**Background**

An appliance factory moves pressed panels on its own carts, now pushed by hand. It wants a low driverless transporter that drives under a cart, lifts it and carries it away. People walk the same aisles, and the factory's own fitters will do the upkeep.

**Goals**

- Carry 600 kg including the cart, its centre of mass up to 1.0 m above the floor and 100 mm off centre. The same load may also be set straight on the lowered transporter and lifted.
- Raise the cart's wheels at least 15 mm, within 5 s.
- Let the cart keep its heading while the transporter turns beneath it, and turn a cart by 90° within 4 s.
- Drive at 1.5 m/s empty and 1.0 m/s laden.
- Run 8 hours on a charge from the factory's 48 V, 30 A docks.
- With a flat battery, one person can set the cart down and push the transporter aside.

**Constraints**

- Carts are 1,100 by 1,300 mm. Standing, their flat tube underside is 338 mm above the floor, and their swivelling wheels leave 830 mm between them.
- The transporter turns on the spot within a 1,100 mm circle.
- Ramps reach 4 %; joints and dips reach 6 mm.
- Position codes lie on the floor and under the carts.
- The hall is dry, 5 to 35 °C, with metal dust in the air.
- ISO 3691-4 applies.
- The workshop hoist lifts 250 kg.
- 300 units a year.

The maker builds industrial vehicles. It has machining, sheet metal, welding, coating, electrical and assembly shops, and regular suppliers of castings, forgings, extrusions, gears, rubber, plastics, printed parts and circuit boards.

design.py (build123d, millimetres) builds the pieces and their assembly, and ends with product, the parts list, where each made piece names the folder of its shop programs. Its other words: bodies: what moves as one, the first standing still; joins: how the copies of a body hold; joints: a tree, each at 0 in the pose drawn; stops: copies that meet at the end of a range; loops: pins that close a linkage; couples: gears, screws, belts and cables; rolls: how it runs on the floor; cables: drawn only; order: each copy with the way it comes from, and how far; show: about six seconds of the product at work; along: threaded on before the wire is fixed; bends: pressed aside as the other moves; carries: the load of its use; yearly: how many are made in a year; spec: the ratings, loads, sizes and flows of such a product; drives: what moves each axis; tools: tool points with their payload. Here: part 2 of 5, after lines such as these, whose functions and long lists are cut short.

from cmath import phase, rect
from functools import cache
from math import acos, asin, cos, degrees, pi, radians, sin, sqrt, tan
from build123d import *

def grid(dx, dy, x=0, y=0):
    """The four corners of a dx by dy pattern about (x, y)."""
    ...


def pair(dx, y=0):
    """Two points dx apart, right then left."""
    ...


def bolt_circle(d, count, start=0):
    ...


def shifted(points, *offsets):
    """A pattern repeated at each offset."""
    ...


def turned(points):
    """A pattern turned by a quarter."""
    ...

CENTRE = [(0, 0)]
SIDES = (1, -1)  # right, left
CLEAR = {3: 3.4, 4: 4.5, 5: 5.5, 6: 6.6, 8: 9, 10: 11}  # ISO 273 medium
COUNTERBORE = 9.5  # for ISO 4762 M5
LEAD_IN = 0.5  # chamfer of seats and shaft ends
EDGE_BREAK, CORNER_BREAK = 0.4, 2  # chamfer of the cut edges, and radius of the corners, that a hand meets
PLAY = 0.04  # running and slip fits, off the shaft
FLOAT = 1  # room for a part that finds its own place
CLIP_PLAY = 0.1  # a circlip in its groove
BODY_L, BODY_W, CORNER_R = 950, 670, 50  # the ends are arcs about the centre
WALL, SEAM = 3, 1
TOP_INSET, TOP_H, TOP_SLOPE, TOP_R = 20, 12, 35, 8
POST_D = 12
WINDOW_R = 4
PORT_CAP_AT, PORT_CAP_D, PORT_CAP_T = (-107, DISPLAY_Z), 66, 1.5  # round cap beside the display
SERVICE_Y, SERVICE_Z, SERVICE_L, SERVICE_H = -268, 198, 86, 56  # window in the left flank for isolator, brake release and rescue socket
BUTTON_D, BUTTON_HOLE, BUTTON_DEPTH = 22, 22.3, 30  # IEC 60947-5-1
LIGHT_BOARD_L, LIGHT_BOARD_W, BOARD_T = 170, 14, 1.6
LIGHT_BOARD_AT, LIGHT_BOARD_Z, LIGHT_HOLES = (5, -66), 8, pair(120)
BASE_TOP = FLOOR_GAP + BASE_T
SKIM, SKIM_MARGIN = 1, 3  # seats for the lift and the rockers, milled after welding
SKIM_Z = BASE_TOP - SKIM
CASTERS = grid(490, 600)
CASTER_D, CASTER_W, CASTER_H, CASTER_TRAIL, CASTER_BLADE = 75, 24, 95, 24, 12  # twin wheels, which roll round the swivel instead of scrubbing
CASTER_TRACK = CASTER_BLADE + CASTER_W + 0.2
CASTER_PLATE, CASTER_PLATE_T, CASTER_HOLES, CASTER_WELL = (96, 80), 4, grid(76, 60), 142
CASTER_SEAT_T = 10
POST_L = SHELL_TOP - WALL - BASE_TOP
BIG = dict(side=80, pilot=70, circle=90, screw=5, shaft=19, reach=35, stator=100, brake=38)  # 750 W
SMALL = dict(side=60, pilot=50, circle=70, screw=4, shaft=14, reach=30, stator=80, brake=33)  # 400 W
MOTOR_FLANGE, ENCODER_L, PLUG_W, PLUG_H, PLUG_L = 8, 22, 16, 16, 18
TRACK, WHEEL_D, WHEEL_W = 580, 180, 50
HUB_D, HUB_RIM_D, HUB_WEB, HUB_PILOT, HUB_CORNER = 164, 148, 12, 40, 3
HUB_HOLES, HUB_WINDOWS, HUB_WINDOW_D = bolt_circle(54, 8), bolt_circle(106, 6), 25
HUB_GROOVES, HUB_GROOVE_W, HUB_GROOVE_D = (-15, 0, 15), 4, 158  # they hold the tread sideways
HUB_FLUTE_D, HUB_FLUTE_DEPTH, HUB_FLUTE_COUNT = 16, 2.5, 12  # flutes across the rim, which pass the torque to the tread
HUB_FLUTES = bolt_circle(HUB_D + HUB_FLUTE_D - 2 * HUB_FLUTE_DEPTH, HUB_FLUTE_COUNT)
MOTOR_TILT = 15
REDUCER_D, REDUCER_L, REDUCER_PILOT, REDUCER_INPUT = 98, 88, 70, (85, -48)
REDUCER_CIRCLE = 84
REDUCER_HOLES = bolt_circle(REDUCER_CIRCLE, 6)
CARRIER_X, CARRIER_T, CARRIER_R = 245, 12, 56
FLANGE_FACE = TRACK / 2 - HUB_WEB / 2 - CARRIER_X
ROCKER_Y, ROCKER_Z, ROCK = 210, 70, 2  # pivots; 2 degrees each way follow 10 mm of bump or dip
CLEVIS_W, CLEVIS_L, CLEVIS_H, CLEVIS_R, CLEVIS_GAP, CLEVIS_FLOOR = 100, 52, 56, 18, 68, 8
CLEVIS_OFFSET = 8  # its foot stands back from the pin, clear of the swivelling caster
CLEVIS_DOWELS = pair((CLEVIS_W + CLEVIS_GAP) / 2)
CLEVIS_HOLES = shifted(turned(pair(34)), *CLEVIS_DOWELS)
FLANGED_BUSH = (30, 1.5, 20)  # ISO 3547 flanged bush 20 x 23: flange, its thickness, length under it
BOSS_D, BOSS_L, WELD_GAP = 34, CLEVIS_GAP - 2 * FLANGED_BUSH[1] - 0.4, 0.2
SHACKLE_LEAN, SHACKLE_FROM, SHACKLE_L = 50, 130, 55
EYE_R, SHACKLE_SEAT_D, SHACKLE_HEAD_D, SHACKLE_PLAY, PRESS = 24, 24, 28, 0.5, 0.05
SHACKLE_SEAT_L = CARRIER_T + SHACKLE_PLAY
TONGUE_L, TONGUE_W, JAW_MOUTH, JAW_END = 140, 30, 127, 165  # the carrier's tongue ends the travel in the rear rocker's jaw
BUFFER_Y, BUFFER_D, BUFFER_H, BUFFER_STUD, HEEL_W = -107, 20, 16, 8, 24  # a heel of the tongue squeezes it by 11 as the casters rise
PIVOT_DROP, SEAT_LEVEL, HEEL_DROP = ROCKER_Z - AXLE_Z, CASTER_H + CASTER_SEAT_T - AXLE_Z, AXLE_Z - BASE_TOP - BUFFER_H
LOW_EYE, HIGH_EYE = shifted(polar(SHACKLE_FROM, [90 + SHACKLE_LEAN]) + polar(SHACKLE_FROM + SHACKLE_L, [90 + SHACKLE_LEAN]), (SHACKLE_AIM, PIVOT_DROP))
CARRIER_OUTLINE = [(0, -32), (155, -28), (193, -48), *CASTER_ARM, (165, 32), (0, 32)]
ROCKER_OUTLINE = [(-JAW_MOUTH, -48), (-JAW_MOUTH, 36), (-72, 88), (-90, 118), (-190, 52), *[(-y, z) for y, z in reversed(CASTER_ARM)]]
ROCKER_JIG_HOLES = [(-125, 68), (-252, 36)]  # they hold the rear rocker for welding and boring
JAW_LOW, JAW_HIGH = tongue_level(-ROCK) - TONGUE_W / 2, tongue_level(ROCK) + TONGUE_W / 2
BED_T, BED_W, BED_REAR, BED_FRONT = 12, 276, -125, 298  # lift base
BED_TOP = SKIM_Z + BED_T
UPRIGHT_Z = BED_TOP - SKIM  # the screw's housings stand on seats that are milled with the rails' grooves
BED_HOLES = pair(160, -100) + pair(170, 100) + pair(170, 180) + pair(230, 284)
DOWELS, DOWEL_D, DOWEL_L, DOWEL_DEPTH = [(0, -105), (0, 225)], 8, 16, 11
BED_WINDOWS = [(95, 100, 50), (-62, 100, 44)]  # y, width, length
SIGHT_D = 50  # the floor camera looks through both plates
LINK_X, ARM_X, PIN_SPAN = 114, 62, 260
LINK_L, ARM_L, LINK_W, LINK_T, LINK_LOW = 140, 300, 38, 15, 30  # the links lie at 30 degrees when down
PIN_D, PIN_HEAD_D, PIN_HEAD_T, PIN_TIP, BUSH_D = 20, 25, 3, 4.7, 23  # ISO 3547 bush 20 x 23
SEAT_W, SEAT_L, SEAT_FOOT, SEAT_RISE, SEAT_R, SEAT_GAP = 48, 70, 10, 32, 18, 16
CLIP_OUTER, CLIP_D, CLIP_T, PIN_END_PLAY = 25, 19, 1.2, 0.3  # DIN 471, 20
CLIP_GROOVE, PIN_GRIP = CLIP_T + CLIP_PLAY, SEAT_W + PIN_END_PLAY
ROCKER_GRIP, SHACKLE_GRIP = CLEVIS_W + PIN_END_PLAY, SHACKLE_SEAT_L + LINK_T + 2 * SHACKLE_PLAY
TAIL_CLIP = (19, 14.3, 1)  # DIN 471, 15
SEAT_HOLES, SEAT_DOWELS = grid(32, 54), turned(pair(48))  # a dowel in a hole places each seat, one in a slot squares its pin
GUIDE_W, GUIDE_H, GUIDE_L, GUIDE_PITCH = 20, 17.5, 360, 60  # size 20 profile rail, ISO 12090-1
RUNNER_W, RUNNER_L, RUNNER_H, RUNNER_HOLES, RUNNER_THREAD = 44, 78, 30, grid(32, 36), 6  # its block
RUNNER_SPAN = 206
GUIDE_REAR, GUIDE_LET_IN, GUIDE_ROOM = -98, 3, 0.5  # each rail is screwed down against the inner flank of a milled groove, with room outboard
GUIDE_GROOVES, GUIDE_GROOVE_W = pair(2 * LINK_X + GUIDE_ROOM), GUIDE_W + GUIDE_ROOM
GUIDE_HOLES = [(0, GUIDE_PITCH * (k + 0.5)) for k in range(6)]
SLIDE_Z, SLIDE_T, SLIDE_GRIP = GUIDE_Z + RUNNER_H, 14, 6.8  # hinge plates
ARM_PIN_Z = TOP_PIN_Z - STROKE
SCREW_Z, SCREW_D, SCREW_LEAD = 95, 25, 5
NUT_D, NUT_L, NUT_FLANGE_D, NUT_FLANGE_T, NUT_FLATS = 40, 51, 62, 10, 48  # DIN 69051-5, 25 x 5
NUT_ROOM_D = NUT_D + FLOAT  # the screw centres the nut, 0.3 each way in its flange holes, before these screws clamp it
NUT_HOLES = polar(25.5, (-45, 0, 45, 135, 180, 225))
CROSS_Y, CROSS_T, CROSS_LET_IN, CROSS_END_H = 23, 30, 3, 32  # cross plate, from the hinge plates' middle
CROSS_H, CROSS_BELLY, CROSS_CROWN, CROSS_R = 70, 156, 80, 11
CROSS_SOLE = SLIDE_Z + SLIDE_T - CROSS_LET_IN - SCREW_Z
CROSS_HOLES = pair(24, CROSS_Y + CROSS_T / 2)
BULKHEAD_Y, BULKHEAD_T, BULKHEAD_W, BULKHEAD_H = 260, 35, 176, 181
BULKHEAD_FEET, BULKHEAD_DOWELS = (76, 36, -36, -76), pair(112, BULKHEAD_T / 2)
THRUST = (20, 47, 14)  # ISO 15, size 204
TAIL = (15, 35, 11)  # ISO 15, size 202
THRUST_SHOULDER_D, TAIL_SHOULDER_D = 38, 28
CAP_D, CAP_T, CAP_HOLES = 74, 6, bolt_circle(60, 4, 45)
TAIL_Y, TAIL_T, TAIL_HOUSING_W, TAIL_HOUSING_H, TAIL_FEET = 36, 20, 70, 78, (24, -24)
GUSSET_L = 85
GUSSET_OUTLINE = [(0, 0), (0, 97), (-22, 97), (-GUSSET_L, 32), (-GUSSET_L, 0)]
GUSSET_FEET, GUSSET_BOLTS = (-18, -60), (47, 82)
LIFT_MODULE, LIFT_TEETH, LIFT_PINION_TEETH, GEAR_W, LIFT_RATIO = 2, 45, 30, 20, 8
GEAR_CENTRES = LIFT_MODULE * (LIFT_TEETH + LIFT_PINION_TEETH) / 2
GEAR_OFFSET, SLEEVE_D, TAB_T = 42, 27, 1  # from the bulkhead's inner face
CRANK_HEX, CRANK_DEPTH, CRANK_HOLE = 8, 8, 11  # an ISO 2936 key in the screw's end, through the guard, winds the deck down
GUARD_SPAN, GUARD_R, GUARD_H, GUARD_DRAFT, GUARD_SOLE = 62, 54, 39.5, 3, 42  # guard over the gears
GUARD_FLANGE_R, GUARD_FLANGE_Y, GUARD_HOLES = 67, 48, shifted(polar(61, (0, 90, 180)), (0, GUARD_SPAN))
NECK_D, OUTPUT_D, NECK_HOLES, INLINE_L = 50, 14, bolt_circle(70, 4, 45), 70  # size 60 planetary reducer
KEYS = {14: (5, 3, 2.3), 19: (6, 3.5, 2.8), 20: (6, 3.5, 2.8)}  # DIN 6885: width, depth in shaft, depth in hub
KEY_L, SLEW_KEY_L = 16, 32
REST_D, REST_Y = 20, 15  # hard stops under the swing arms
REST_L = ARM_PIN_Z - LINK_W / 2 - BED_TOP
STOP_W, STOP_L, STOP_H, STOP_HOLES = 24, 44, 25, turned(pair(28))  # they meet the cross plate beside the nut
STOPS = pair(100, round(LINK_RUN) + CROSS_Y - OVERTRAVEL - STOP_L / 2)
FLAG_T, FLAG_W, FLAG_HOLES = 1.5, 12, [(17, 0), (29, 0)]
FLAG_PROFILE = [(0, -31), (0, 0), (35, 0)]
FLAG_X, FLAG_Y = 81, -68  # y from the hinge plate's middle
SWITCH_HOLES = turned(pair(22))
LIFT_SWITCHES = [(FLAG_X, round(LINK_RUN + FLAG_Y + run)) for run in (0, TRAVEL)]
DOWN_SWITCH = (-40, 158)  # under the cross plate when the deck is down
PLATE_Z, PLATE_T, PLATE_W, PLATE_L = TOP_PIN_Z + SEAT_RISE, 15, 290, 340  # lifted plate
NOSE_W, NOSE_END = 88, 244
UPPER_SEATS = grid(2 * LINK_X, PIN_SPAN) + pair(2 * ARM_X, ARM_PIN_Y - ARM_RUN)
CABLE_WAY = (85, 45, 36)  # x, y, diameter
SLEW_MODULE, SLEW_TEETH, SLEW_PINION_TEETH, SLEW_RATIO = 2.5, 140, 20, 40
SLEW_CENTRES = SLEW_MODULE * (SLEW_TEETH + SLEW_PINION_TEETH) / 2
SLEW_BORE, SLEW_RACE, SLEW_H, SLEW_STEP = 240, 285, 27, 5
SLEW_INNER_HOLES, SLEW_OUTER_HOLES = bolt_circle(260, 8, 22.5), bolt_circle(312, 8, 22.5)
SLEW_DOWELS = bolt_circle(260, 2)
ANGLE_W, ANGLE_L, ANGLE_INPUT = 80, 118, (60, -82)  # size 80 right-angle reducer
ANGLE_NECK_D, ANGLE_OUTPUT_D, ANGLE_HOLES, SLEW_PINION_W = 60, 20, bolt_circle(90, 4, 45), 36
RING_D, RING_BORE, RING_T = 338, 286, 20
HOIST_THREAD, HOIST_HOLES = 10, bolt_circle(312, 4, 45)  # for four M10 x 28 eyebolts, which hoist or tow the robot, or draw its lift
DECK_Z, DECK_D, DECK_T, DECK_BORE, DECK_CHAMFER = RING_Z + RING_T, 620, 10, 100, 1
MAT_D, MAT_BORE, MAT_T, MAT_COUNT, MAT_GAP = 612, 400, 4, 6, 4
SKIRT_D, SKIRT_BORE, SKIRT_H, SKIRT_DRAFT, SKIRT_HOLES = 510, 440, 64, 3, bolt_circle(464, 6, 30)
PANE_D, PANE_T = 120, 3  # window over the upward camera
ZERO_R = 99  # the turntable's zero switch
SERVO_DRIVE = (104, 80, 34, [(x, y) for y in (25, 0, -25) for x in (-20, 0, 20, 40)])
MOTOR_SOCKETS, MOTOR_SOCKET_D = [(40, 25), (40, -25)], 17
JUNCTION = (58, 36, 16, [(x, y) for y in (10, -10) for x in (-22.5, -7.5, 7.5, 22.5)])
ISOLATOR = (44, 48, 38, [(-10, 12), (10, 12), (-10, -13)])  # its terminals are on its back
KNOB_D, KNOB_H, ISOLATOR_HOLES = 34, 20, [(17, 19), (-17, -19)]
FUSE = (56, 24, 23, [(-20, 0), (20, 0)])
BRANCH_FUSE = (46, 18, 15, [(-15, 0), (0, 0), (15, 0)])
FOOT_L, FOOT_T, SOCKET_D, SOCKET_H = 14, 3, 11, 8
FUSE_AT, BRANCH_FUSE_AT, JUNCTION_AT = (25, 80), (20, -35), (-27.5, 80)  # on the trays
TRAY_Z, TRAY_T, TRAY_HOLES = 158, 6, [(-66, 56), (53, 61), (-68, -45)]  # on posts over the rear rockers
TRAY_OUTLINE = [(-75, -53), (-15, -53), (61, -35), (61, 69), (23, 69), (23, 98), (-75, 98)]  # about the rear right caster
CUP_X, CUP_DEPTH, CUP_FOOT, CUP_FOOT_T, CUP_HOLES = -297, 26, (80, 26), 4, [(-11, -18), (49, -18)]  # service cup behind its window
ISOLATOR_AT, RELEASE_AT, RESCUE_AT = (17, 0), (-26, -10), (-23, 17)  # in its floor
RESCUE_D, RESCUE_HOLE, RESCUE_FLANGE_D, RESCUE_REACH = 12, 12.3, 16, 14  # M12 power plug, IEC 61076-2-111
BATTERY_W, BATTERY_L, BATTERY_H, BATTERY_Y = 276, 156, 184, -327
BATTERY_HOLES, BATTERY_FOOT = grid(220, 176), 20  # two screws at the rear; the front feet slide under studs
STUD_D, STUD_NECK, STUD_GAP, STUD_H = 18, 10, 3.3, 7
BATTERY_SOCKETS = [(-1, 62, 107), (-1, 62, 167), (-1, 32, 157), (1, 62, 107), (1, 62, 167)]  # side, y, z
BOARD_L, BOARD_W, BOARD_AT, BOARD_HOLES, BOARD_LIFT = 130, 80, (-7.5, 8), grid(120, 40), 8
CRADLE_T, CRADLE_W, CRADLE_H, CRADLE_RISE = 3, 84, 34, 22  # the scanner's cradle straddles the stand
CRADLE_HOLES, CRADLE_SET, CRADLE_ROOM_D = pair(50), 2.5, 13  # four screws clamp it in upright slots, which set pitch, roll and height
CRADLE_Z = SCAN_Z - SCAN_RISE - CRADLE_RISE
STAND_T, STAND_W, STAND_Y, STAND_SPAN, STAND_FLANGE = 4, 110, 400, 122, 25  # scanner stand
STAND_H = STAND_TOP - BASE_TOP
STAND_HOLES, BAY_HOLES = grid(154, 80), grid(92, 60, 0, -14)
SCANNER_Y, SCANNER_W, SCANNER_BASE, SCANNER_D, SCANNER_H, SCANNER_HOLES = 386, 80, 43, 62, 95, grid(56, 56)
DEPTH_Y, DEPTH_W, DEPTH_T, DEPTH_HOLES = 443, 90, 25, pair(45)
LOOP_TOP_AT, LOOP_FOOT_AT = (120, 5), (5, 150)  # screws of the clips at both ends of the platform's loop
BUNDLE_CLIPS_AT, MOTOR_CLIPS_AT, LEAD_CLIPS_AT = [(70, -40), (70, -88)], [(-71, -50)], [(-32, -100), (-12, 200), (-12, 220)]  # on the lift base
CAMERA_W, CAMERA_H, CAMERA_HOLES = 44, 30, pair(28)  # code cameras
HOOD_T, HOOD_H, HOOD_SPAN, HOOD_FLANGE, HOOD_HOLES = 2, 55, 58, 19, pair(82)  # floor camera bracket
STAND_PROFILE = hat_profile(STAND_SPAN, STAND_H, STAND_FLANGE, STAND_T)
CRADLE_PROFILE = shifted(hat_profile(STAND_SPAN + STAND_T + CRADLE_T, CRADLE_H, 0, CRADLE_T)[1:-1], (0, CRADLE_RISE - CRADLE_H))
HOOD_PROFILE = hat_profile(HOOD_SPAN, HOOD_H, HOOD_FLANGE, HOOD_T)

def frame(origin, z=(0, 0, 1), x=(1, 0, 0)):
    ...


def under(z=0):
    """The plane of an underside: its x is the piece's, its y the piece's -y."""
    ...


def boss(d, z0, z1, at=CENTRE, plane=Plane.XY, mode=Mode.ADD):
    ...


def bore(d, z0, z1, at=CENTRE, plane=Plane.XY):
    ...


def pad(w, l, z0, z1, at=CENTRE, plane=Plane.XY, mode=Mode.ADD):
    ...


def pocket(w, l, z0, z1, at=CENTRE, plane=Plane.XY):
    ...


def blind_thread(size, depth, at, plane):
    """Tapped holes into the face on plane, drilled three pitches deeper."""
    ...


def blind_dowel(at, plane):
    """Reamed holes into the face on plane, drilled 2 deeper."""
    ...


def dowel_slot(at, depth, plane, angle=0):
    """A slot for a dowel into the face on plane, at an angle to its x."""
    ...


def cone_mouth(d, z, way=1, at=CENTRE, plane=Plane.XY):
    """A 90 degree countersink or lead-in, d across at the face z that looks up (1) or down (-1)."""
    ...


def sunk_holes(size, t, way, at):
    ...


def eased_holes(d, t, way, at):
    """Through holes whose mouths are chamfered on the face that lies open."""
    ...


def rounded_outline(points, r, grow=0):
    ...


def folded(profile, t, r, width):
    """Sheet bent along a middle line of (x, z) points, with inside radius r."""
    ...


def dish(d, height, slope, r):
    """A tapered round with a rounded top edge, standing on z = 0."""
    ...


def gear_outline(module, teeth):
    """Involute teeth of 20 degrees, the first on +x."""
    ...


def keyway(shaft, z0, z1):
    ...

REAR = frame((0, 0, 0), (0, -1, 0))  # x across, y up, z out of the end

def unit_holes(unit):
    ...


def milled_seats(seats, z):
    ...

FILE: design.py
def make_caster_seat():
    with BuildPart() as seat:
        with BuildSketch():
            RectangleRounded(*CASTER_PLATE, 8)
        extrude(amount=CASTER_SEAT_T)
        bore(8, 0, CASTER_SEAT_T, CASTER_HOLES)
    return seat.part


def tapped_post(d, length, size, depth, both=True):
    with BuildPart() as post:
        boss(d, 0, length)
        chamfer(post.edges().filter_by(GeomType.CIRCLE), LEAD_IN)
        blind_thread(size, depth, CENTRE, under())
        if both:
            blind_thread(size, depth, CENTRE, Plane.XY.offset(length))
    return post.part


def make_cover_post():
    return tapped_post(POST_D, POST_L, 5, 14)


def make_tray_post():
    return tapped_post(POST_D, TRAY_Z - BASE_TOP, 5, 14)


# ================================================================ Motors and reducers


def motor_holes(motor):
    return bolt_circle(motor["circle"], 4, 45)


def motor_section(motor):
    """Square, with its corners relieved for the flange screws."""
    with BuildSketch() as section:
        Rectangle(motor["side"], motor["side"])
        with Locations(*grid(motor["side"], motor["side"])):
            RectangleRounded(motor["side"] * 0.35, motor["side"] * 0.35, 4, mode=Mode.SUBTRACT)
    return section.sketch


def motor_plugs(motor):
    """Middles of the power and brake plug, and of the encoder plug."""
    y = (motor["side"] + PLUG_H) / 2
    return (-10, y, -motor["stator"] - motor["brake"] / 2), (10, y, -motor["stator"] - motor["brake"] - ENCODER_L / 2)


def make_motor(motor):
    with BuildPart() as case:
        with BuildSketch():
            RectangleRounded(motor["side"], motor["side"], 4)
        extrude(amount=-MOTOR_FLANGE)
        extrude(motor_section(motor), amount=-motor["stator"])
        boss(motor["pilot"] - PLAY, 0, 3)
        bore(motor["side"] / 2 + 1, -motor["stator"], -12)
        bore(motor["shaft"] + PLAY, -12, 3)
        bore(CLEAR[motor["screw"]], -MOTOR_FLANGE, 0, motor_holes(motor))
    return case.part


def make_brake(motor):
    x, y, z = motor_plugs(motor)[0]
    with BuildPart() as brake:
        with BuildSketch(Plane.XY.offset(-motor["stator"])):
            add(motor_section(motor))
        extrude(amount=-motor["brake"])
        bore(10 + PLAY, z - motor["brake"] / 2, -motor["stator"])
        pad(PLUG_W, PLUG_H, z - PLUG_L / 2, z + PLUG_L / 2, [(x, y)])
    return brake.part


def make_encoder(motor):
    x, y, z = motor_plugs(motor)[1]
    with BuildPart() as encoder:
        with BuildSketch(Plane.XY.offset(z + ENCODER_L / 2)):
            add(motor_section(motor))
        extrude(amount=-ENCODER_L)
        chamfer(encoder.edges().group_by(Axis.Z)[0], 2)
        pad(PLUG_W, PLUG_H, z - PLUG_L / 2, z + PLUG_L / 2, pair(2 * x, y) if motor is BIG else [(x, y)])  # a wheel's has a second, safe track
    return encoder.part


def make_rotor(motor):
    width, sunk, _ = KEYS[motor["shaft"]]
    with BuildPart() as rotor:
        boss(motor["shaft"], -13, motor["reach"])
        boss(motor["side"] / 2, 0.1 - motor["stator"], -12.1)
        boss(10, 1 - motor["stator"] - motor["brake"], -13)
        pad(width, width, 7, motor["reach"] - 2, [(motor["shaft"] / 2 - sunk + width / 2, 0)])  # its key
    return rotor.part


def make_reducer_input(motor, length):
    with BuildPart() as hub:
        boss(motor["shaft"] + 12, 4, length)
        bore(motor["shaft"], 4, motor["reach"])
        keyway(motor["shaft"], 4, motor["reach"])
    return hub.part


def motor_socket(motor, length, plane):
    """A reducer's input face: pilot, room for the input hub, and the motor's screws."""
    bore(motor["pilot"], 0, 3.5, plane=plane)
    bore(motor["shaft"] + 12 + PLAY, 0, length + PLAY, plane=plane)
    bore(motor["screw"], 0, 11, motor_holes(motor), plane)


WHEEL_INPUT = frame((REDUCER_INPUT[0], 0, REDUCER_INPUT[1]), (-1, 0, 0), (0, 0, 1))
SLEW_INPUT = frame((ANGLE_INPUT[0], 0, ANGLE_INPUT[1]), (-1, 0, 0), (0, 0, -1))
LIFT_INPUT = frame((0, 0, -INLINE_L), x=(-1, 0, 0))
WHEEL_SPINDLE_D, SLEW_SPINDLE_D, LIFT_SPINDLE_D = 50, 36, 26
WHEEL_HUB_L, SMALL_HUB_L = REDUCER_INPUT[0] - WHEEL_SPINDLE_D / 2 - 1, ANGLE_INPUT[0] - SLEW_SPINDLE_D / 2 - 1
LIFT_CASE = dict(side=SMALL["side"], length=INLINE_L, neck=(NECK_D, BULKHEAD_T), screw=5, holes=NECK_HOLES, face=LIFT_INPUT,
                 spindle=LIFT_SPINDLE_D, depth=INLINE_L - SMALL_HUB_L - 0.1, shaft=OUTPUT_D)
SLEW_CASE = dict(side=ANGLE_W, length=ANGLE_L, neck=(ANGLE_NECK_D, PLATE_T), screw=6, holes=ANGLE_HOLES, face=SLEW_INPUT,
                 spindle=SLEW_SPINDLE_D, depth=ANGLE_L - 14, shaft=ANGLE_OUTPUT_D)


def make_wheel_reducer():
    with BuildPart() as case:
        boss(REDUCER_D, -REDUCER_L, 0)
        chamfer(case.edges().sort_by(Axis.Z)[0], 4)
        pad(BIG["side"], BIG["side"], 0, REDUCER_INPUT[0], plane=WHEEL_INPUT)
        boss(REDUCER_PILOT - PLAY, 0, CARRIER_T)
        bore(WHEEL_SPINDLE_D + PLAY, -70, CARRIER_T)
        bore(6, -13, 0, REDUCER_HOLES)
        motor_socket(BIG, WHEEL_HUB_L, WHEEL_INPUT)
    return case.part


def make_wheel_flange():
    with BuildPart() as output:
        boss(WHEEL_SPINDLE_D, -69.9, FLANGE_FACE)
        boss(REDUCER_PILOT - 2, CARRIER_T + 1, FLANGE_FACE)
        boss(HUB_PILOT - PLAY, FLANGE_FACE, FLANGE_FACE + 8)
        chamfer(output.edges().sort_by(Axis.Z)[-1], LEAD_IN)
        bore(6, FLANGE_FACE - 16, FLANGE_FACE, HUB_HOLES)
    return output.part


def shaft_reducer(sizes):
    neck_d, neck_l = sizes["neck"]
    with BuildPart() as case:
        with BuildSketch():
            RectangleRounded(sizes["side"], sizes["side"], 4)
        extrude(amount=-sizes["length"])
        if sizes is SLEW_CASE:
            pad(SMALL["side"], SMALL["side"], 0, ANGLE_INPUT[0], plane=SLEW_INPUT)
        boss(neck_d - PLAY, 0, neck_l)
        chamfer(case.edges().sort_by(Axis.Z)[-1], LEAD_IN)
        bore(sizes["spindle"] + PLAY, -sizes["depth"] - 0.1, neck_l)
        bore(sizes["screw"], -13, 0, sizes["holes"])
        motor_socket(SMALL, SMALL_HUB_L, sizes["face"])
    return case.part


def make_lift_reducer():
    return shaft_reducer(LIFT_CASE)


def make_turntable_reducer():
    return shaft_reducer(SLEW_CASE)


def make_key(shaft, length=KEY_L):
    """DIN 6885 A, lying in its seat on +x, about z = 0."""
    width, sunk, _ = KEYS[shaft]
    with BuildPart() as key:
        with BuildSketch(Plane.YZ.offset(shaft / 2 - sunk)):
            SlotOverall(length, width, rotation=90)
        extrude(amount=width)
    return key.part


def make_output_shaft(sizes, shoulder, width, key=KEY_L):
    end = shoulder + width - 0.5
    with BuildPart() as shaft:
        boss(sizes["spindle"], -sizes["depth"], shoulder - 4)
        boss(sizes["shaft"] + 8, shoulder - 4, shoulder)
        boss(sizes["shaft"], shoulder, end)
        chamfer(shaft.edges().sort_by(Axis.Z)[-1], LEAD_IN)
        bore(5, end - 13, end)
        with Locations((0, 0, shoulder + width / 2)):
            add(make_key(sizes["shaft"], key), mode=Mode.SUBTRACT)
    return shaft.part


# ================================================================ Drive wheels and suspension


def rim_form():
    with BuildPart() as rim:
        boss(HUB_D, -WHEEL_W / 2, WHEEL_W / 2)
        with Locations(*[(0, 0, z - HUB_GROOVE_W / 2) for z in HUB_GROOVES]):
            add(make_ring(WHEEL_D, HUB_GROOVE_D, HUB_GROOVE_W), mode=Mode.SUBTRACT)
        bore(HUB_FLUTE_D, -WHEEL_W / 2, WHEEL_W / 2, HUB_FLUTES)
    return rim.part


def make_wheel_hub():
    with BuildPart() as hub:
        add(rim_form())
        bore(HUB_RIM_D, HUB_WEB / 2, WHEEL_W / 2)
        bore(HUB_RIM_D, -WHEEL_W / 2, -HUB_WEB / 2)
        fillet([e for e in hub.edges().filter_by(GeomType.CIRCLE) if abs(e.arc_center.Z) < HUB_WEB and round(2 * e.radius) == HUB_RIM_D], HUB_CORNER)
        bore(HUB_PILOT, -HUB_WEB, HUB_WEB)
        cone_mouth(HUB_PILOT + 2 * LEAD_IN, -HUB_WEB / 2, -1)
        bore(CLEAR[6], -HUB_WEB, HUB_WEB, HUB_HOLES)
        bore(HUB_WINDOW_D, -HUB_WEB, HUB_WEB, HUB_WINDOWS)
    return hub.part


def make_tyre():
    with BuildPart() as tyre:
        boss(WHEEL_D, -WHEEL_W / 2, WHEEL_W / 2)
        fillet(tyre.edges().filter_by(GeomType.CIRCLE), 4)
        add(rim_form(), mode=Mode.SUBTRACT)
    return tyre.part


def make_carrier():
    with BuildPart() as carrier:
        with BuildSketch():
            add(rounded_outline(CARRIER_OUTLINE, 6))
            Circle(CARRIER_R)
            SlotCenterPoint((LOW_EYE[0] / 2, LOW_EYE[1] / 2), LOW_EYE, 2 * EYE_R)
            SlotCenterPoint((-TONGUE_L / 2, 0), (-TONGUE_L, 0), TONGUE_W)
            with Locations((BUFFER_Y, 0)):
                RectangleRounded(HEEL_W, HEEL_DROP, 3, align=(Align.CENTER, Align.MAX))
        extrude(amount=CARRIER_T)
        bore(REDUCER_PILOT, 0, CARRIER_T)
        bore(CLEAR[6], 0, CARRIER_T, bolt_circle(REDUCER_CIRCLE, 6, MOTOR_TILT))
        bore(SHACKLE_SEAT_D, 0, CARRIER_T, [LOW_EYE])
        bore(BOSS_D + WELD_GAP, 0, CARRIER_T, [(ROCKER_Y, PIVOT_DROP)])
    return carrier.part


def make_rear_rocker():
    with BuildPart() as rocker:
        with BuildSketch():
            add(rounded_outline(ROCKER_OUTLINE, 6))
            with Locations(HIGH_EYE):
                Circle(EYE_R)
            with Locations((0, (JAW_LOW + JAW_HIGH) / 2)):
                RectangleRounded(2 * JAW_END, JAW_HIGH - JAW_LOW, 10, mode=Mode.SUBTRACT)
        extrude(amount=CARRIER_T)
        bore(SHACKLE_SEAT_D, 0, CARRIER_T, [HIGH_EYE])
        bore(CLEAR[6], 0, CARRIER_T, ROCKER_JIG_HOLES)
        bore(BOSS_D + WELD_GAP, 0, CARRIER_T, [(-ROCKER_Y, PIVOT_DROP)])
    return rocker.part


def make_rocker_boss():
    with BuildPart() as tube:
        add(make_ring(BOSS_D, BUSH_D, BOSS_L))
        cone_mouth(BUSH_D + 2 * LEAD_IN, BOSS_L)
        cone_mouth(BUSH_D + 2 * LEAD_IN, 0, -1)
    return tube.part


def make_rocker_bush():
    flange_d, flange_t, length = FLANGED_BUSH
    with BuildPart() as bush:
        boss(flange_d, 0, flange_t)
        boss(BUSH_D, -length, 0)
        bore(PIN_D, -length, flange_t)
    return bush.part


CLEVIS_AXIS = Plane.YZ.shift_origin((0, CLEVIS_OFFSET, ROCKER_Z - SKIM_Z))


def make_rocker_clevis():
    with BuildPart() as clevis:
        pad(CLEVIS_W, CLEVIS_L, 0, CLEVIS_H)
        fillet(clevis.edges().filter_by(Axis.X).group_by(Axis.Z)[-1], CLEVIS_R)
        pocket(CLEVIS_GAP, CLEVIS_L, CLEVIS_FLOOR, CLEVIS_H)
        bore(PIN_D, -CLEVIS_W, CLEVIS_W, plane=CLEVIS_AXIS)
        for side in SIDES:
            cone_mouth(PIN_D + 2 * LEAD_IN, side * CLEVIS_W / 2, side, plane=CLEVIS_AXIS)
        blind_thread(8, 20, CLEVIS_HOLES, under())
        blind_dowel(CLEVIS_DOWELS, under())
    return clevis.part


def headed_pin(grip, head=PIN_HEAD_D, start=0):
    """A ground pin with a circlip grip from its head; the journal begins at start."""
    with BuildPart() as pin:
        boss(head, -PIN_HEAD_T, 0)
        chamfer(pin.edges().sort_by(Axis.Z)[0], LEAD_IN)
        boss(CLIP_D, 0, grip + PIN_TIP)
        boss(PIN_D - PLAY, start + CLIP_GROOVE, grip)  # between the grinding relief and the circlip's groove
        boss(PIN_D - PLAY, grip + CLIP_GROOVE, grip + PIN_TIP)
        chamfer(pin.edges().sort_by(Axis.Z)[-1], 2 * LEAD_IN)
    return pin.part


def make_rocker_pin():
    return headed_pin(ROCKER_GRIP)


def make_shackle_pin():
    with BuildPart() as pin:
        boss(SHACKLE_SEAT_D + PRESS, CLIP_GROOVE, SHACKLE_SEAT_L)
        chamfer(pin.edges().sort_by(Axis.Z)[-1], LEAD_IN)
        boss(SHACKLE_SEAT_D - 1, 0, CLIP_GROOVE)  # grinding relief
        add(headed_pin(SHACKLE_GRIP, SHACKLE_HEAD_D, SHACKLE_SEAT_L))
    return pin.part


def make_shackle():
    return link(SHACKLE_L)


def make_rocker_buffer():
    with BuildPart() as buffer:
        add(dish(BUFFER_D, BUFFER_H, 5, 2))
        boss(6, -BUFFER_STUD, 0)
    return buffer.part


def make_ring(d, hole, height):
    """Bushes, washers, and bearing rings without their balls."""
    with BuildPart() as ring:
        boss(d, 0, height)
        bore(hole, 0, height)
    return ring.part


def make_caster_plate():
    """The casters' origin is on the floor under the swivel."""
    with BuildPart() as plate:
        with BuildSketch(Plane.XY.offset(CASTER_H)):
            RectangleRounded(*CASTER_PLATE, 8)
        extrude(amount=-CASTER_PLATE_T)
        boss(62, CASTER_H - 9, CASTER_H)
        boss(20, CASTER_H - 17, CASTER_H)
        bore(CLEAR[8], 0, CASTER_H, CASTER_HOLES)
    return plate.part


def fork_legs(top, half, axle, width, t):
    """Two cheeks from a swivel head down to an axle at (y, z), with the axle."""
    y, z = axle
    with BuildPart() as legs:
        with BuildSketch(Plane.YZ):
            add(rounded_outline([(y - 12, z - 12), (y + 12, z - 12), (half, top), (-half, top)], 3))
        extrude(amount=width / 2 + t, both=True)
        pocket(width, 200, z - 20, top)
        boss(12, -width / 2 - t - 1, width / 2 + t + 1, [axle], Plane.YZ)
    return legs.part


def make_caster_fork():
    y, z, half = -CASTER_TRAIL, CASTER_D / 2, (CASTER_TRACK + CASTER_W) / 2 + 0.1
    with BuildPart() as fork:
        boss(62, CASTER_H - 17, CASTER_H - 9.05)
        with BuildSketch(Plane.YZ):
            add(rounded_outline([(y - 14, z - 14), (y + 14, z - 14), (28, CASTER_H - 12), (-28, CASTER_H - 12)], 3))
        extrude(amount=CASTER_BLADE / 2, both=True)
        boss(12, -half, half, [(y, z)], Plane.YZ)
        for end in (half, -half - 1):
            boss(20, end, end + 1, [(y, z)], Plane.YZ)
        bore(20 + PLAY, CASTER_H - 17, CASTER_H)
    return fork.part


def make_caster_wheel(d, width, crown):
    with BuildPart() as wheel:
        boss(d, -width / 2, width / 2)
        fillet(wheel.edges().filter_by(GeomType.CIRCLE), crown)
        bore(12 + PLAY, -width / 2, width / 2)
    return wheel.part


# ================================================================ Lift

GUIDES = pair(2 * LINK_X, GUIDE_REAR)
UPRIGHT_HOLES = (
    [(x, BULKHEAD_Y + BULKHEAD_T / 2) for x in BULKHEAD_FEET]
    + [(s * ARM_X, BULKHEAD_Y + y) for s in SIDES for y in GUSSET_FEET]
    + [(x, TAIL_Y + TAIL_T / 2) for x in TAIL_FEET]
    + pair(2 * ARM_X, REST_Y)
)
BED_DOWELS = STOPS + [(0, TAIL_Y + TAIL_T / 2)] + shifted(BULKHEAD_DOWELS, (0, BULKHEAD_Y))
GUSSET_HOLES = [(s * ARM_X, UPRIGHT_Z + z - SCREW_Z) for s in SIDES for z in GUSSET_BOLTS]
UPRIGHT_SOLE = frame((0, UPRIGHT_Z - SCREW_Z, 0), (0, -1, 0))  # uprights are drawn about the screw, z along it
BED_SEATS = [  # middle, size, corner
    ((0, TAIL_Y + TAIL_T / 2), TAIL_HOUSING_W, TAIL_T, 6),
    ((0, BULKHEAD_Y + BULKHEAD_T / 2 + SKIM_MARGIN), BULKHEAD_W, BULKHEAD_T + 2 * SKIM_MARGIN, 6),
    *[(at, LINK_T, GUSSET_L, 6) for at in pair(2 * ARM_X, BULKHEAD_Y - GUSSET_L / 2)],
]
ARM_SEATS = pair(2 * ARM_X, ARM_PIN_Z - SCREW_Z)  # on the bulkhead
SLIDE_DOWELS, ARM_SEAT_DOWELS, PLATE_DOWELS = (shifted(SEAT_DOWELS, *seats) for seats in (turned(pair(PIN_SPAN)), ARM_SEATS, UPPER_SEATS))


def make_lift_base():
    with BuildPart() as bed:
        with BuildSketch():
            with Locations((0, (BED_REAR + BED_FRONT) / 2)):
                RectangleRounded(BED_W, BED_FRONT - BED_REAR, 8)
            for y, width, length in BED_WINDOWS:
                with Locations((0, y)):
                    RectangleRounded(width, length, 15, mode=Mode.SUBTRACT)
        extrude(amount=BED_T)
        extrude(milled_seats(BED_SEATS, BED_T), amount=-SKIM, mode=Mode.SUBTRACT)
        bore(SIGHT_D, 0, BED_T)
        pocket(GUIDE_GROOVE_W, BODY_L, BED_T - GUIDE_LET_IN, BED_T, GUIDE_GROOVES)
        bore(DOWEL_D, 0, BED_T, DOWELS + BED_DOWELS)
        bore(8, 0, BED_T, BED_HOLES + shifted(STOP_HOLES, *STOPS))
        bore(5, 0, BED_T, shifted(GUIDE_HOLES, *GUIDES))
        bore(4, 0, BED_T, HOOD_HOLES + BUNDLE_CLIPS_AT + MOTOR_CLIPS_AT + LEAD_CLIPS_AT)
        bore(3, 0, BED_T, shifted(SWITCH_HOLES, *LIFT_SWITCHES, DOWN_SWITCH))
        sunk_holes(10, BED_T, -1, UPRIGHT_HOLES)
    return bed.part

def rail_section(grow):
    with BuildSketch() as section:
        Rectangle(GUIDE_W + 2 * grow, GUIDE_H + grow, align=(Align.CENTER, Align.MIN))
        with Locations(*pair(GUIDE_W, 11)):
            Circle(2.5 - grow, mode=Mode.SUBTRACT)
    return section.sketch


def make_linear_rail():
    with BuildPart() as rail:
        with BuildSketch(Plane.XZ):
            add(rail_section(0))
        extrude(amount=-GUIDE_L)
        bore(6, 0, GUIDE_H, GUIDE_HOLES)
        bore(COUNTERBORE, 9, GUIDE_H, GUIDE_HOLES)
    return rail.part


def make_rail_block():
    with BuildPart() as block:
        pad(RUNNER_W, 52, 4.6, RUNNER_H)
        pad(RUNNER_W - 2, RUNNER_L, 4.6, RUNNER_H - 1)  # end caps with wipers
        with BuildSketch(Plane.XZ):
            add(rail_section(PLAY))
        extrude(amount=RUNNER_L, both=True, mode=Mode.SUBTRACT)
        bore(5, RUNNER_H - RUNNER_THREAD, RUNNER_H, RUNNER_HOLES)
    return block.part


SLIDE_RUNNER_HOLES = shifted(RUNNER_HOLES, *turned(pair(RUNNER_SPAN)))


def make_hinge_plate():
    with BuildPart() as plate:
        with BuildSketch():
            RectangleRounded(SEAT_W, PIN_SPAN + SEAT_L, 3)
        extrude(amount=SLIDE_T)
        pocket(SEAT_W, CROSS_T + PLAY, SLIDE_T - CROSS_LET_IN, SLIDE_T, [(0, CROSS_Y + CROSS_T / 2)])
        bore(8, 0, SLIDE_T, shifted(SEAT_HOLES, *turned(pair(PIN_SPAN))) + CROSS_HOLES)
        bore(DOWEL_D, 0, SLIDE_T, SLIDE_DOWELS)
        bore(CLEAR[5], 0, SLIDE_T, SLIDE_RUNNER_HOLES)
        bore(COUNTERBORE, SLIDE_GRIP, SLIDE_T, SLIDE_RUNNER_HOLES)
        bore(3, 0, SLIDE_T, shifted(FLAG_HOLES, (FLAG_X - LINK_X, FLAG_Y)))
    return plate.part


def make_cross_plate():
    end, shoulder = LINK_X + SEAT_W / 2, CROSS_SOLE + CROSS_END_H
    half = [(CROSS_BELLY / 2, -CROSS_H / 2), (CROSS_BELLY / 2, CROSS_SOLE), (end, CROSS_SOLE), (end, shoulder), (end - SEAT_W, shoulder), (CROSS_CROWN / 2, CROSS_H / 2)]
    with BuildPart() as plate:
        with BuildSketch() as outline:
            Polygon(*half, *[(-x, y) for x, y in reversed(half)], align=None)
            fillet([v for v in outline.vertices() if (round(abs(v.X)), round(v.Y)) in (half[1], half[4])], CROSS_R)
        extrude(amount=CROSS_T)
        bore(NUT_ROOM_D, 0, CROSS_T)
        cone_mouth(NUT_ROOM_D + 2 * LEAD_IN, CROSS_T)
        blind_thread(6, 13, NUT_HOLES, Plane.XY.offset(CROSS_T))
        bore(CLEAR[8], -CROSS_H, CROSS_H, [(s * LINK_X + x, CROSS_T / 2) for s in SIDES for x, _ in CROSS_HOLES], Plane.XZ)
    return plate.part


def hinge_seat_form(stock):
    """Foot and ears, with this much stock on the faces that are machined."""
    with BuildPart() as form:
        with BuildSketch(Plane.YZ):
            Rectangle(2 * SEAT_R, SEAT_RISE, align=(Align.CENTER, Align.MIN))
            with Locations((0, SEAT_RISE)):
                Circle(SEAT_R)
        extrude(amount=SEAT_W / 2 + stock, both=True)
        pocket(SEAT_GAP - 2 * stock, SEAT_L, SEAT_FOOT + stock, SEAT_RISE + SEAT_R)
        pad(SEAT_W + 2 * stock, SEAT_L, -stock, SEAT_FOOT)
        pad(SEAT_GAP - 2 * stock, SEAT_L, 0, SEAT_FOOT + stock)
    return form.part


def make_hinge_seat():
    with BuildPart() as seat:
        add(hinge_seat_form(0))
        bore(PIN_D, -SEAT_W, SEAT_W, [(0, SEAT_RISE)], Plane.YZ)
        chamfer([e for e in seat.edges().filter_by(GeomType.CIRCLE) if e.radius < SEAT_R - 1 and abs(e.arc_center.X) > SEAT_GAP], LEAD_IN)
        bore(CLEAR[8], 0, SEAT_FOOT, SEAT_HOLES)
        bore(DOWEL_D, 0, SEAT_FOOT, SEAT_DOWELS[:1])
        add(dowel_slot(SEAT_DOWELS[1], SEAT_FOOT, Plane.XY.offset(SEAT_FOOT), 90), mode=Mode.SUBTRACT)
    return seat.part


def make_pivot_pin():
    return headed_pin(PIN_GRIP)


def make_circlip(outer, inner, t, gap=3):
    with BuildPart() as clip:
        add(make_ring(outer, inner, t))  # without its lugs
        pocket(10, gap, 0, t, [(outer / 2, 0)])
    return clip.part


def link(length):
    with BuildPart() as bar:
        with BuildSketch():
            with Locations((length / 2, 0)):
                SlotCenterToCenter(length, LINK_W)
        extrude(amount=LINK_T)
        bore(BUSH_D, 0, LINK_T, [(0, 0), (length, 0)])
        cone_mouth(BUSH_D + 2 * LEAD_IN, LINK_T, 1, [(0, 0), (length, 0)])
    return bar.part


def make_push_link():
    return link(LINK_L)


def make_swing_arm():
    return link(ARM_L)


def upright_outline(width, height, corner):
    with BuildSketch() as outline:
        with Locations((0, UPRIGHT_Z - SCREW_Z)):
            Rectangle(width, height, align=(Align.CENTER, Align.MIN))
        fillet(outline.vertices().group_by(Axis.Y)[-1], corner)
    return outline.sketch


def make_bulkhead():
    with BuildPart() as wall:
        extrude(upright_outline(BULKHEAD_W, BULKHEAD_H, 4), amount=BULKHEAD_T)
        bore(THRUST_SHOULDER_D, 0, BULKHEAD_T)
        bore(THRUST[1], 0, 2 * THRUST[2])
        cone_mouth(THRUST[1] + 2 * LEAD_IN, 0, -1)
        bore(NECK_D, 0, BULKHEAD_T, [(0, GEAR_CENTRES)])
        cone_mouth(NECK_D + 2 * LEAD_IN, 0, -1, [(0, GEAR_CENTRES)])
        bore(CLEAR[5], 0, BULKHEAD_T, shifted(NECK_HOLES, (0, GEAR_CENTRES)))
        bore(CLEAR[8], 0, BULKHEAD_T, GUSSET_HOLES)
        blind_thread(5, 12, CAP_HOLES, under())
        blind_thread(4, 9, GUARD_HOLES, Plane.XY.offset(BULKHEAD_T))
        blind_thread(8, 18, [(x, -y) for x, y in shifted(SEAT_HOLES, *ARM_SEATS)], under())
        blind_dowel([(x, -y) for x, y in ARM_SEAT_DOWELS], under())
        blind_thread(10, 23, [(x, BULKHEAD_T / 2) for x in BULKHEAD_FEET], UPRIGHT_SOLE)
        blind_dowel(BULKHEAD_DOWELS[:1], UPRIGHT_SOLE)
        add(dowel_slot(BULKHEAD_DOWELS[1], DOWEL_DEPTH, UPRIGHT_SOLE), mode=Mode.SUBTRACT)
    return wall.part


def make_tail_housing():
    with BuildPart() as housing:
        extrude(upright_outline(TAIL_HOUSING_W, TAIL_HOUSING_H, 20), amount=TAIL_T)
        bore(TAIL_SHOULDER_D, 0, TAIL_T)
        bore(TAIL[1], TAIL_T - TAIL[2] - FLOAT, TAIL_T)  # H7: the outer ring floats
        cone_mouth(TAIL[1] + 2 * LEAD_IN, TAIL_T)
        blind_thread(10, 23, [(x, TAIL_T / 2) for x in TAIL_FEET], UPRIGHT_SOLE)
        blind_dowel([(0, TAIL_T / 2)], UPRIGHT_SOLE)
    return housing.part


def make_gusset():
    with BuildPart() as gusset:
        extrude(rounded_outline(GUSSET_OUTLINE, 2), amount=LINK_T)
        blind_thread(10, 23, [(x, LINK_T / 2) for x in GUSSET_FEET], Plane.XZ)
        blind_thread(8, 18, [(y, LINK_T / 2) for y in GUSSET_BOLTS], Plane.YZ)
    return gusset.part


def make_bearing_cap():
    with BuildPart() as cap:
        boss(CAP_D, 0, CAP_T)
        bore(THRUST_SHOULDER_D, 0, CAP_T)
        bore(CLEAR[5], 0, CAP_T, CAP_HOLES)
    return cap.part


def make_ball_screw():
    """The origin is at the thrust bearings' shoulder."""
    start, gear_end = TAIL_Y + TAIL_T - BULKHEAD_Y, GEAR_OFFSET + GEAR_W
    with BuildPart() as screw:
        boss(SCREW_D, start + 4, 0)
        boss(20, start, start + 4)
        boss(TAIL[0], start - TAIL[2], start)
        boss(TAIL_CLIP[1], start - TAIL[2] - 3, start)
        boss(TAIL[0], start - TAIL[2] - 3, start - TAIL[2] - TAIL_CLIP[2] - CLIP_PLAY)
        boss(THRUST[0], 0, gear_end - 1)
        boss(17, gear_end - 1, gear_end + 8)  # M17 x 1 for the KM3 nut
        chamfer(screw.edges().sort_by(Axis.Z)[0], LEAD_IN)
        pocket(4, 4, gear_end - 1, gear_end + 8, [(-9, 0)])  # for the tab washer
        add(hexagon(CRANK_HEX + CLIP_PLAY, gear_end + 8 - CRANK_DEPTH, gear_end + 8), mode=Mode.SUBTRACT)
        with Locations((0, 0, GEAR_OFFSET + GEAR_W / 2)):
            add(make_key(THRUST[0]), mode=Mode.SUBTRACT)
    return screw.part


def make_ball_nut():
    with BuildPart() as nut:
        with BuildSketch():
            Circle(NUT_FLANGE_D / 2)
            Rectangle(NUT_FLANGE_D, NUT_FLATS, mode=Mode.INTERSECT)
        extrude(amount=NUT_FLANGE_T)
        boss(NUT_D - PLAY, NUT_FLANGE_T - NUT_L, 0)
        bore(SCREW_D + 0.1, -NUT_L, NUT_L)
        bore(CLEAR[6], 0, NUT_FLANGE_T, NUT_HOLES)
    return nut.part


def make_lock_nut():
    with BuildPart() as nut:
        add(make_ring(28, 17, 5))  # DIN 981, KM3
        pocket(4, 4, 0, 5, bolt_circle(28, 4))
    return nut.part


def make_tab_washer():
    with BuildPart() as washer:
        add(make_ring(24, 17.1, TAB_T))  # DIN 5406, MB3, with only the outer tab that is bent into the nut
        pad(3, 3.8, 0, TAB_T, [(-8.6, 0), (11.6, 0)])
        pad(TAB_T, 3.8, 0, 4, [(12.6, 0)])
    return washer.part


def make_gear_sleeve():
    return make_ring(SLEEVE_D, THRUST[0] + 0.5, GEAR_OFFSET - 2 * THRUST[2])


def spur_gear(module, teeth, width, shaft):
    with BuildPart() as gear:
        extrude(gear_outline(module, teeth), amount=width, dir=(0, 0, 1))
        bore(shaft, 0, width)
        cone_mouth(shaft + 2 * LEAD_IN, 0, -1)
        keyway(shaft, 0, width)
    return gear.part


def make_lift_gear():
    return spur_gear(LIFT_MODULE, LIFT_TEETH, GEAR_W, THRUST[0])


def make_lift_pinion():
    return spur_gear(LIFT_MODULE, LIFT_PINION_TEETH, GEAR_W, OUTPUT_D)


def guard_form(inset):
    """The guard's cup as a solid, or the tool inset inside it."""
    with BuildPart() as form:
        with BuildSketch():
            with Locations((0, GUARD_SPAN / 2)):
                SlotCenterToCenter(GUARD_SPAN, 2 * (GUARD_R - inset), rotation=90)
        extrude(amount=GUARD_H - inset, taper=GUARD_DRAFT)
        fillet(form.edges().group_by(Axis.Z)[-1], TOP_R - inset)
    return form.part


def guard_flange():
    with BuildSketch() as flange:
        with Locations((0, GUARD_SPAN)):
            Circle(GUARD_FLANGE_R)
        split(bisect_by=Plane.ZX.offset(GUARD_FLANGE_Y))
        with Locations((0, GUARD_SPAN / 2)):
            SlotCenterToCenter(GUARD_SPAN, 2 * GUARD_R + 2, rotation=90)
        fillet([v for v in flange.vertices() if round(v.Y) == GUARD_FLANGE_Y], 4.5)
    return flange.sketch


def make_gear_guard():
    with BuildPart() as guard:
        extrude(guard_flange(), amount=WALL, dir=(0, 0, 1))
        add(guard_form(0))
        add(guard_form(WALL), mode=Mode.SUBTRACT)
        split(bisect_by=Plane.ZX.offset(-GUARD_SOLE))
        bore(CLEAR[4], 0, WALL, GUARD_HOLES)
        bore(CRANK_HOLE, 0, GUARD_H)
    return guard.part


def make_arm_rest():
    return tapped_post(REST_D, REST_L, 10, 23, both=False)


def make_stop_block():
    with BuildPart() as block:
        with BuildSketch():
            RectangleRounded(STOP_W, STOP_L, 2)
        extrude(amount=STOP_H)
        bore(CLEAR[8], 0, STOP_H, STOP_HOLES)
        bore(DOWEL_D, 0, STOP_H)
    return block.part


def make_switch_flag():
    with BuildPart() as flag:
        add(folded(FLAG_PROFILE, FLAG_T, FLAG_T, FLAG_W))
        bore(CLEAR[3], -FLAG_T, FLAG_T, FLAG_HOLES)
    return flag.part


def make_slot_switch():
    with BuildPart() as switch:
        pad(16, 30, 0, 4)
        pad(16, 12, 0, 26)
        pocket(5, 12, 9, 26)
        bore(CLEAR[3], 0, 4, SWITCH_HOLES)
    return switch.part


def make_down_switch():
    with BuildPart() as switch:
        pad(16, 30, 0, 4)
        pad(16, 14, 0, SCREW_Z - CROSS_H / 2 - BED_TOP - 2)
        bore(CLEAR[3], 0, 4, SWITCH_HOLES)
    return switch.part


def make_dowel():
    with BuildPart() as dowel:
        boss(DOWEL_D, 0, DOWEL_L)
        chamfer(dowel.edges().filter_by(GeomType.CIRCLE), 0.8)
    return dowel.part


# ================================================================ Turntable and deck


def make_lifted_plate():
    with BuildPart() as plate:
        with BuildSketch() as outline:
            Rectangle(PLATE_W, PLATE_L)
            Rectangle(NOSE_W, NOSE_END, align=(Align.CENTER, Align.MAX))
            fillet(outline.vertices(), 12)
        extrude(amount=PLATE_T)
        bore(CABLE_WAY[2], 0, PLATE_T, [CABLE_WAY[:2]])
        bore(ANGLE_NECK_D, 0, PLATE_T, [(0, -SLEW_CENTRES)])
        bore(DOWEL_D, 0, PLATE_T, SLEW_DOWELS[:1] + PLATE_DOWELS)
        add(dowel_slot(SLEW_DOWELS[1], PLATE_T, Plane.XY.offset(PLATE_T)), mode=Mode.SUBTRACT)  # square to the gears' line of centres
        sunk_holes(6, PLATE_T, 1, shifted(ANGLE_HOLES, (0, -SLEW_CENTRES)))
        bore(8, 0, PLATE_T, shifted(SEAT_HOLES, *UPPER_SEATS) + SLEW_INNER_HOLES)
        bore(CLEAR[4], 0, PLATE_T, CAMERA_HOLES)
        bore(4, 0, PLATE_T, [LOOP_TOP_AT])
        bore(3, 0, PLATE_T, shifted(turned(SWITCH_HOLES), (0, ZERO_R)))
    return plate.part


def slew_inner_form(grow):
    with BuildPart() as ring:
        boss(SLEW_RACE + grow, 0, SLEW_H + SLEW_STEP * bool(grow))
        boss(SLEW_RACE + 10 + grow, 11 - grow, 21 + grow)  # the row of balls
    return ring.part


def make_slewing_inner_ring():
    with BuildPart() as ring:
        add(slew_inner_form(0))
        bore(SLEW_BORE, 0, SLEW_H)
        bore(CLEAR[8], 0, SLEW_H, SLEW_INNER_HOLES)
        bore(DOWEL_D, 0, SLEW_H, SLEW_DOWELS)
    return ring.part


def make_slewing_gear_ring():
    with BuildPart() as ring:
        extrude(Pos(0, 0, SLEW_STEP) * gear_outline(SLEW_MODULE, SLEW_TEETH), amount=SLEW_H, dir=(0, 0, 1))
        add(slew_inner_form(0.1), mode=Mode.SUBTRACT)
        bore(8, 0, SLEW_H + SLEW_STEP, SLEW_OUTER_HOLES)
    return ring.part


def make_turntable_pinion():
    return spur_gear(SLEW_MODULE, SLEW_PINION_TEETH, SLEW_PINION_W, ANGLE_OUTPUT_D)


def make_deck_ring():
    with BuildPart() as ring:
        boss(RING_D, 0, RING_T)
        bore(RING_BORE, 0, RING_T)
        bore(CLEAR[8], 0, RING_T, SLEW_OUTER_HOLES)
        bore(HOIST_THREAD, 0, RING_T, HOIST_HOLES)
    return ring.part


def make_deck():
    with BuildPart() as deck:
        boss(DECK_D, 0, DECK_T)
        chamfer(deck.edges().sort_by(Axis.Z)[-1], DECK_CHAMFER)
        chamfer(deck.edges().sort_by(Axis.Z)[0], EDGE_BREAK)
        bore(DECK_BORE, 0, DECK_T)
        chamfer(deck.edges().filter_by(GeomType.CIRCLE).group_by(SortBy.RADIUS)[0], EDGE_BREAK)
        sunk_holes(8, DECK_T, 1, SLEW_OUTER_HOLES)
        eased_holes(CLEAR[HOIST_THREAD], DECK_T, 1, HOIST_HOLES)
        eased_holes(5, DECK_T, 1, SKIRT_HOLES)
        eased_holes(3, DECK_T, 1, [(0, ZERO_R - x) for x, _ in FLAG_HOLES])
    return deck.part


def make_deck_window():
    with BuildPart() as pane:
        boss(PANE_D, 0, PANE_T)
    return pane.part


def make_deck_mat():
    half = radians(180 / MAT_COUNT)
    apex = MAT_GAP / 2 / sin(half)
    with BuildPart() as mat:
        with BuildSketch() as outline:
            Polygon((apex, 0), (apex + MAT_D, -MAT_D * tan(half)), (apex + MAT_D, MAT_D * tan(half)), align=None)
            with Locations(Rot(0, 0, 180)):
                Circle(MAT_D / 2, mode=Mode.INTERSECT)
                Circle(MAT_BORE / 2, mode=Mode.SUBTRACT)
            fillet(outline.vertices(), 6)
        extrude(amount=MAT_T)
    return mat.part


def skirt_form(inset, below=0):
    flare = below * tan(radians(SKIRT_DRAFT))
    return Pos(0, 0, -below) * dish(SKIRT_D - 2 * inset + 2 * flare, SKIRT_H - inset + below, SKIRT_DRAFT, TOP_R - inset)


def make_deck_skirt():
    with BuildPart() as skirt:
        add(skirt_form(0))
        add(skirt_form(WALL, 1), mode=Mode.SUBTRACT)
        bore(SKIRT_BORE, 0, SKIRT_H)
        bore(CLEAR[5], 0, SKIRT_H, SKIRT_HOLES)
    return skirt.part


# ================================================================ Electrics and sensors


def tray(side):
    with BuildPart() as plate:
        extrude(rounded_outline([(side * x, y) for x, y in TRAY_OUTLINE][::side], 6), amount=TRAY_T)
        bore(CLEAR[5], 0, TRAY_T, [(side * x, y) for x, y in TRAY_HOLES])
    return plate.part


def make_board_tray():
    with BuildPart() as plate:
        add(tray(1))
        bore(3, 0, TRAY_T, shifted(BOARD_HOLES, BOARD_AT))
        bore(4, 0, TRAY_T, shifted(unit_holes(JUNCTION), JUNCTION_AT))
    return plate.part


def make_power_tray():
    x, y = CASTERS[1]
    with BuildPart() as plate:
        add(tray(-1))
        bore(4, 0, TRAY_T, shifted(unit_holes(FUSE), FUSE_AT) + shifted(unit_holes(BRANCH_FUSE), BRANCH_FUSE_AT))
        bore(4, 0, TRAY_T, [(CUP_X - out - x, SERVICE_Y - aft - y) for aft, out in CUP_HOLES])
    return plate.part


CUP_SOLE = Plane.XZ.offset(SERVICE_Z - TRAY_Z - TRAY_T)


def make_service_cup():
    """Stands on the power tray, so the shell slides off past it."""
    with BuildPart() as cup:
        with BuildSketch(Plane.XY.offset(-WALL)):
            RectangleRounded(SERVICE_L + 2 * WALL, SERVICE_H + 2 * WALL, WINDOW_R + WALL)
        extrude(amount=WALL + CUP_DEPTH)
        with BuildSketch():
            RectangleRounded(SERVICE_L, SERVICE_H, WINDOW_R)
        extrude(amount=CUP_DEPTH, mode=Mode.SUBTRACT)
        middle = (CUP_HOLES[0][0] + CUP_HOLES[1][0]) / 2
        pad(*CUP_FOOT, -CUP_FOOT_T, 0, [(middle, -CUP_FOOT[1] / 2)], CUP_SOLE)
        pad(CUP_FOOT[0], 2 * WALL, -2 * CUP_FOOT_T, 0, [(middle, -WALL)], CUP_SOLE)
        bore(CLEAR[4], -CUP_FOOT_T, 0, CUP_HOLES, CUP_SOLE)
        bore(KNOB_D + FLOAT, -WALL, 0, [ISOLATOR_AT])
        bore(CLEAR[4], -WALL, 0, shifted(ISOLATOR_HOLES, ISOLATOR_AT))
        bore(BUTTON_HOLE, -WALL, 0, [RELEASE_AT])
        bore(RESCUE_HOLE, -WALL, 0, [RESCUE_AT])
    return cup.part


def make_scanner_stand():
    with BuildPart() as stand:
        add(folded(STAND_PROFILE, STAND_T, STAND_T, STAND_W))
        bore(CLEAR[5], 0, STAND_T, STAND_HOLES)
        bore(4, 0, STAND_H, BAY_HOLES)
        bore(CLEAR[4], 0, STAND_H, shifted(DEPTH_HOLES, (0, DEPTH_Y - STAND_Y)))
        bore(CRADLE_ROOM_D, 0, STAND_H, shifted(SCANNER_HOLES, (0, SCANNER_Y - STAND_Y)))  # room for the scanner's screws
        bore(5, -STAND_SPAN, STAND_SPAN, shifted(CRADLE_HOLES, (SCANNER_Y - STAND_Y, CRADLE_Z - BASE_TOP)), Plane.YZ)
    return stand.part


def make_scanner_cradle():
    """The origin lies between its four slots."""
    with BuildPart() as cradle:
        add(folded(CRADLE_PROFILE, CRADLE_T, CRADLE_T, CRADLE_W))
        bore(CLEAR[4], 0, CRADLE_RISE, SCANNER_HOLES)
        bore(CRADLE_ROOM_D, 0, CRADLE_RISE, shifted(BAY_HOLES, (0, STAND_Y - SCANNER_Y)))  # room for the bay's spacers
        with BuildSketch(Plane.YZ):
            with Locations(*CRADLE_HOLES):
                SlotCenterToCenter(2 * CRADLE_SET, CLEAR[5], rotation=90)
        extrude(amount=STAND_SPAN, both=True, mode=Mode.SUBTRACT)
    return cradle.part


def make_camera_bracket():
    with BuildPart() as bracket:
        add(folded(HOOD_PROFILE, HOOD_T, HOOD_T, CAMERA_W))
        bore(CLEAR[4], 0, HOOD_H, HOOD_HOLES + CAMERA_HOLES)
    return bracket.part


def bare_board(length, width, holes):
    with BuildPart() as board:
        pad(length, width, 0, BOARD_T)
        bore(3.2, 0, BOARD_T, holes)
    return board.part


def make_control_board():
    return bare_board(BOARD_L, BOARD_W, BOARD_HOLES)


def make_light_board():
    return bare_board(LIGHT_BOARD_L, LIGHT_BOARD_W, LIGHT_HOLES)


def make_unit(unit, fins=False, feet=True):
    """A cased unit with its keyed plugs on top."""
    length, width, height, sockets = unit
    with BuildPart() as case:
        with BuildSketch():
            RectangleRounded(length, width, 3)
        extrude(amount=height)
        if feet:
            pad(length + 2 * FOOT_L - 4, min(width - 6, 30), 0, FOOT_T)
            bore(CLEAR[4], 0, FOOT_T, unit_holes(unit))
        boss(SOCKET_D, height, height + SOCKET_H, sockets)
        pad(2, 2, height, height + SOCKET_H, shifted(sockets, (0, SOCKET_D / 2)))
        if fins:
            pocket(4, 6, 5, height, [(x, s * width / 2) for s in SIDES for x in range(-36, 37, 8)])
    return case.part


def make_servo_drive():
    with BuildPart() as drive:
        add(make_unit(SERVO_DRIVE, fins=True))
        boss(MOTOR_SOCKET_D, SERVO_DRIVE[2], SERVO_DRIVE[2] + SOCKET_H, MOTOR_SOCKETS)
    return drive.part


def make_isolator():
    """z = 0 is the face that lies behind its panel."""
    length, width, depth, terminals = ISOLATOR
    with BuildPart() as switch:
        with BuildSketch():
            RectangleRounded(length, width, 3)
        extrude(amount=-depth)
        boss(SOCKET_D, -depth - SOCKET_H, -depth, terminals)
        boss(KNOB_D, 0, 2 * WALL)
        pad(8, KNOB_D - 2, 0, KNOB_H)
        bore(7, -4, 4, [(-9, KNOB_H - 7)], Plane.YZ)  # for a padlock
        bore(4, -9, 0, ISOLATOR_HOLES)
    return switch.part


def make_battery():
    with BuildPart() as pack:
        pad(BATTERY_W, BATTERY_L, 0, BATTERY_H)
        fillet(pack.edges().filter_by(Axis.Z), 6)
        pad(30, BATTERY_L + 2 * BATTERY_FOOT, 0, FOOT_T, pair(2 * BATTERY_HOLES[0][0]))
        bore(CLEAR[6], 0, FOOT_T, BATTERY_HOLES[:2])
        bore(STUD_NECK + FLOAT, 0, FOOT_T, BATTERY_HOLES[2:])
        pocket(STUD_NECK + FLOAT, BATTERY_FOOT, 0, FOOT_T, shifted(BATTERY_HOLES[2:], (0, BATTERY_FOOT / 2)))
        pocket(44, 100, BATTERY_H - 22, BATTERY_H, pair(180))  # sunk handles
        pad(12, 100, BATTERY_H - 6, BATTERY_H, pair(180))
        for side, y, z in BATTERY_SOCKETS:
            boss(18, side * BATTERY_W / 2 - 3, side * BATTERY_W / 2 + 3, [(y, z)], Plane.YZ)
        boss(28, BATTERY_L / 2, BATTERY_L / 2 + 4, shifted([PORT_CAP_AT], (0, -BASE_TOP)), REAR)  # socket for a hand charger
    return pack.part


def make_battery_stud():
    with BuildPart() as stud:
        boss(STUD_NECK, 0, STUD_H)
        boss(STUD_D, STUD_GAP, STUD_H)
        chamfer(stud.edges().filter_by(GeomType.CIRCLE).group_by(SortBy.RADIUS)[-1].sort_by(Axis.Z)[0], LEAD_IN)
        bore(CLEAR[6], 0, STUD_H)
    return stud.part
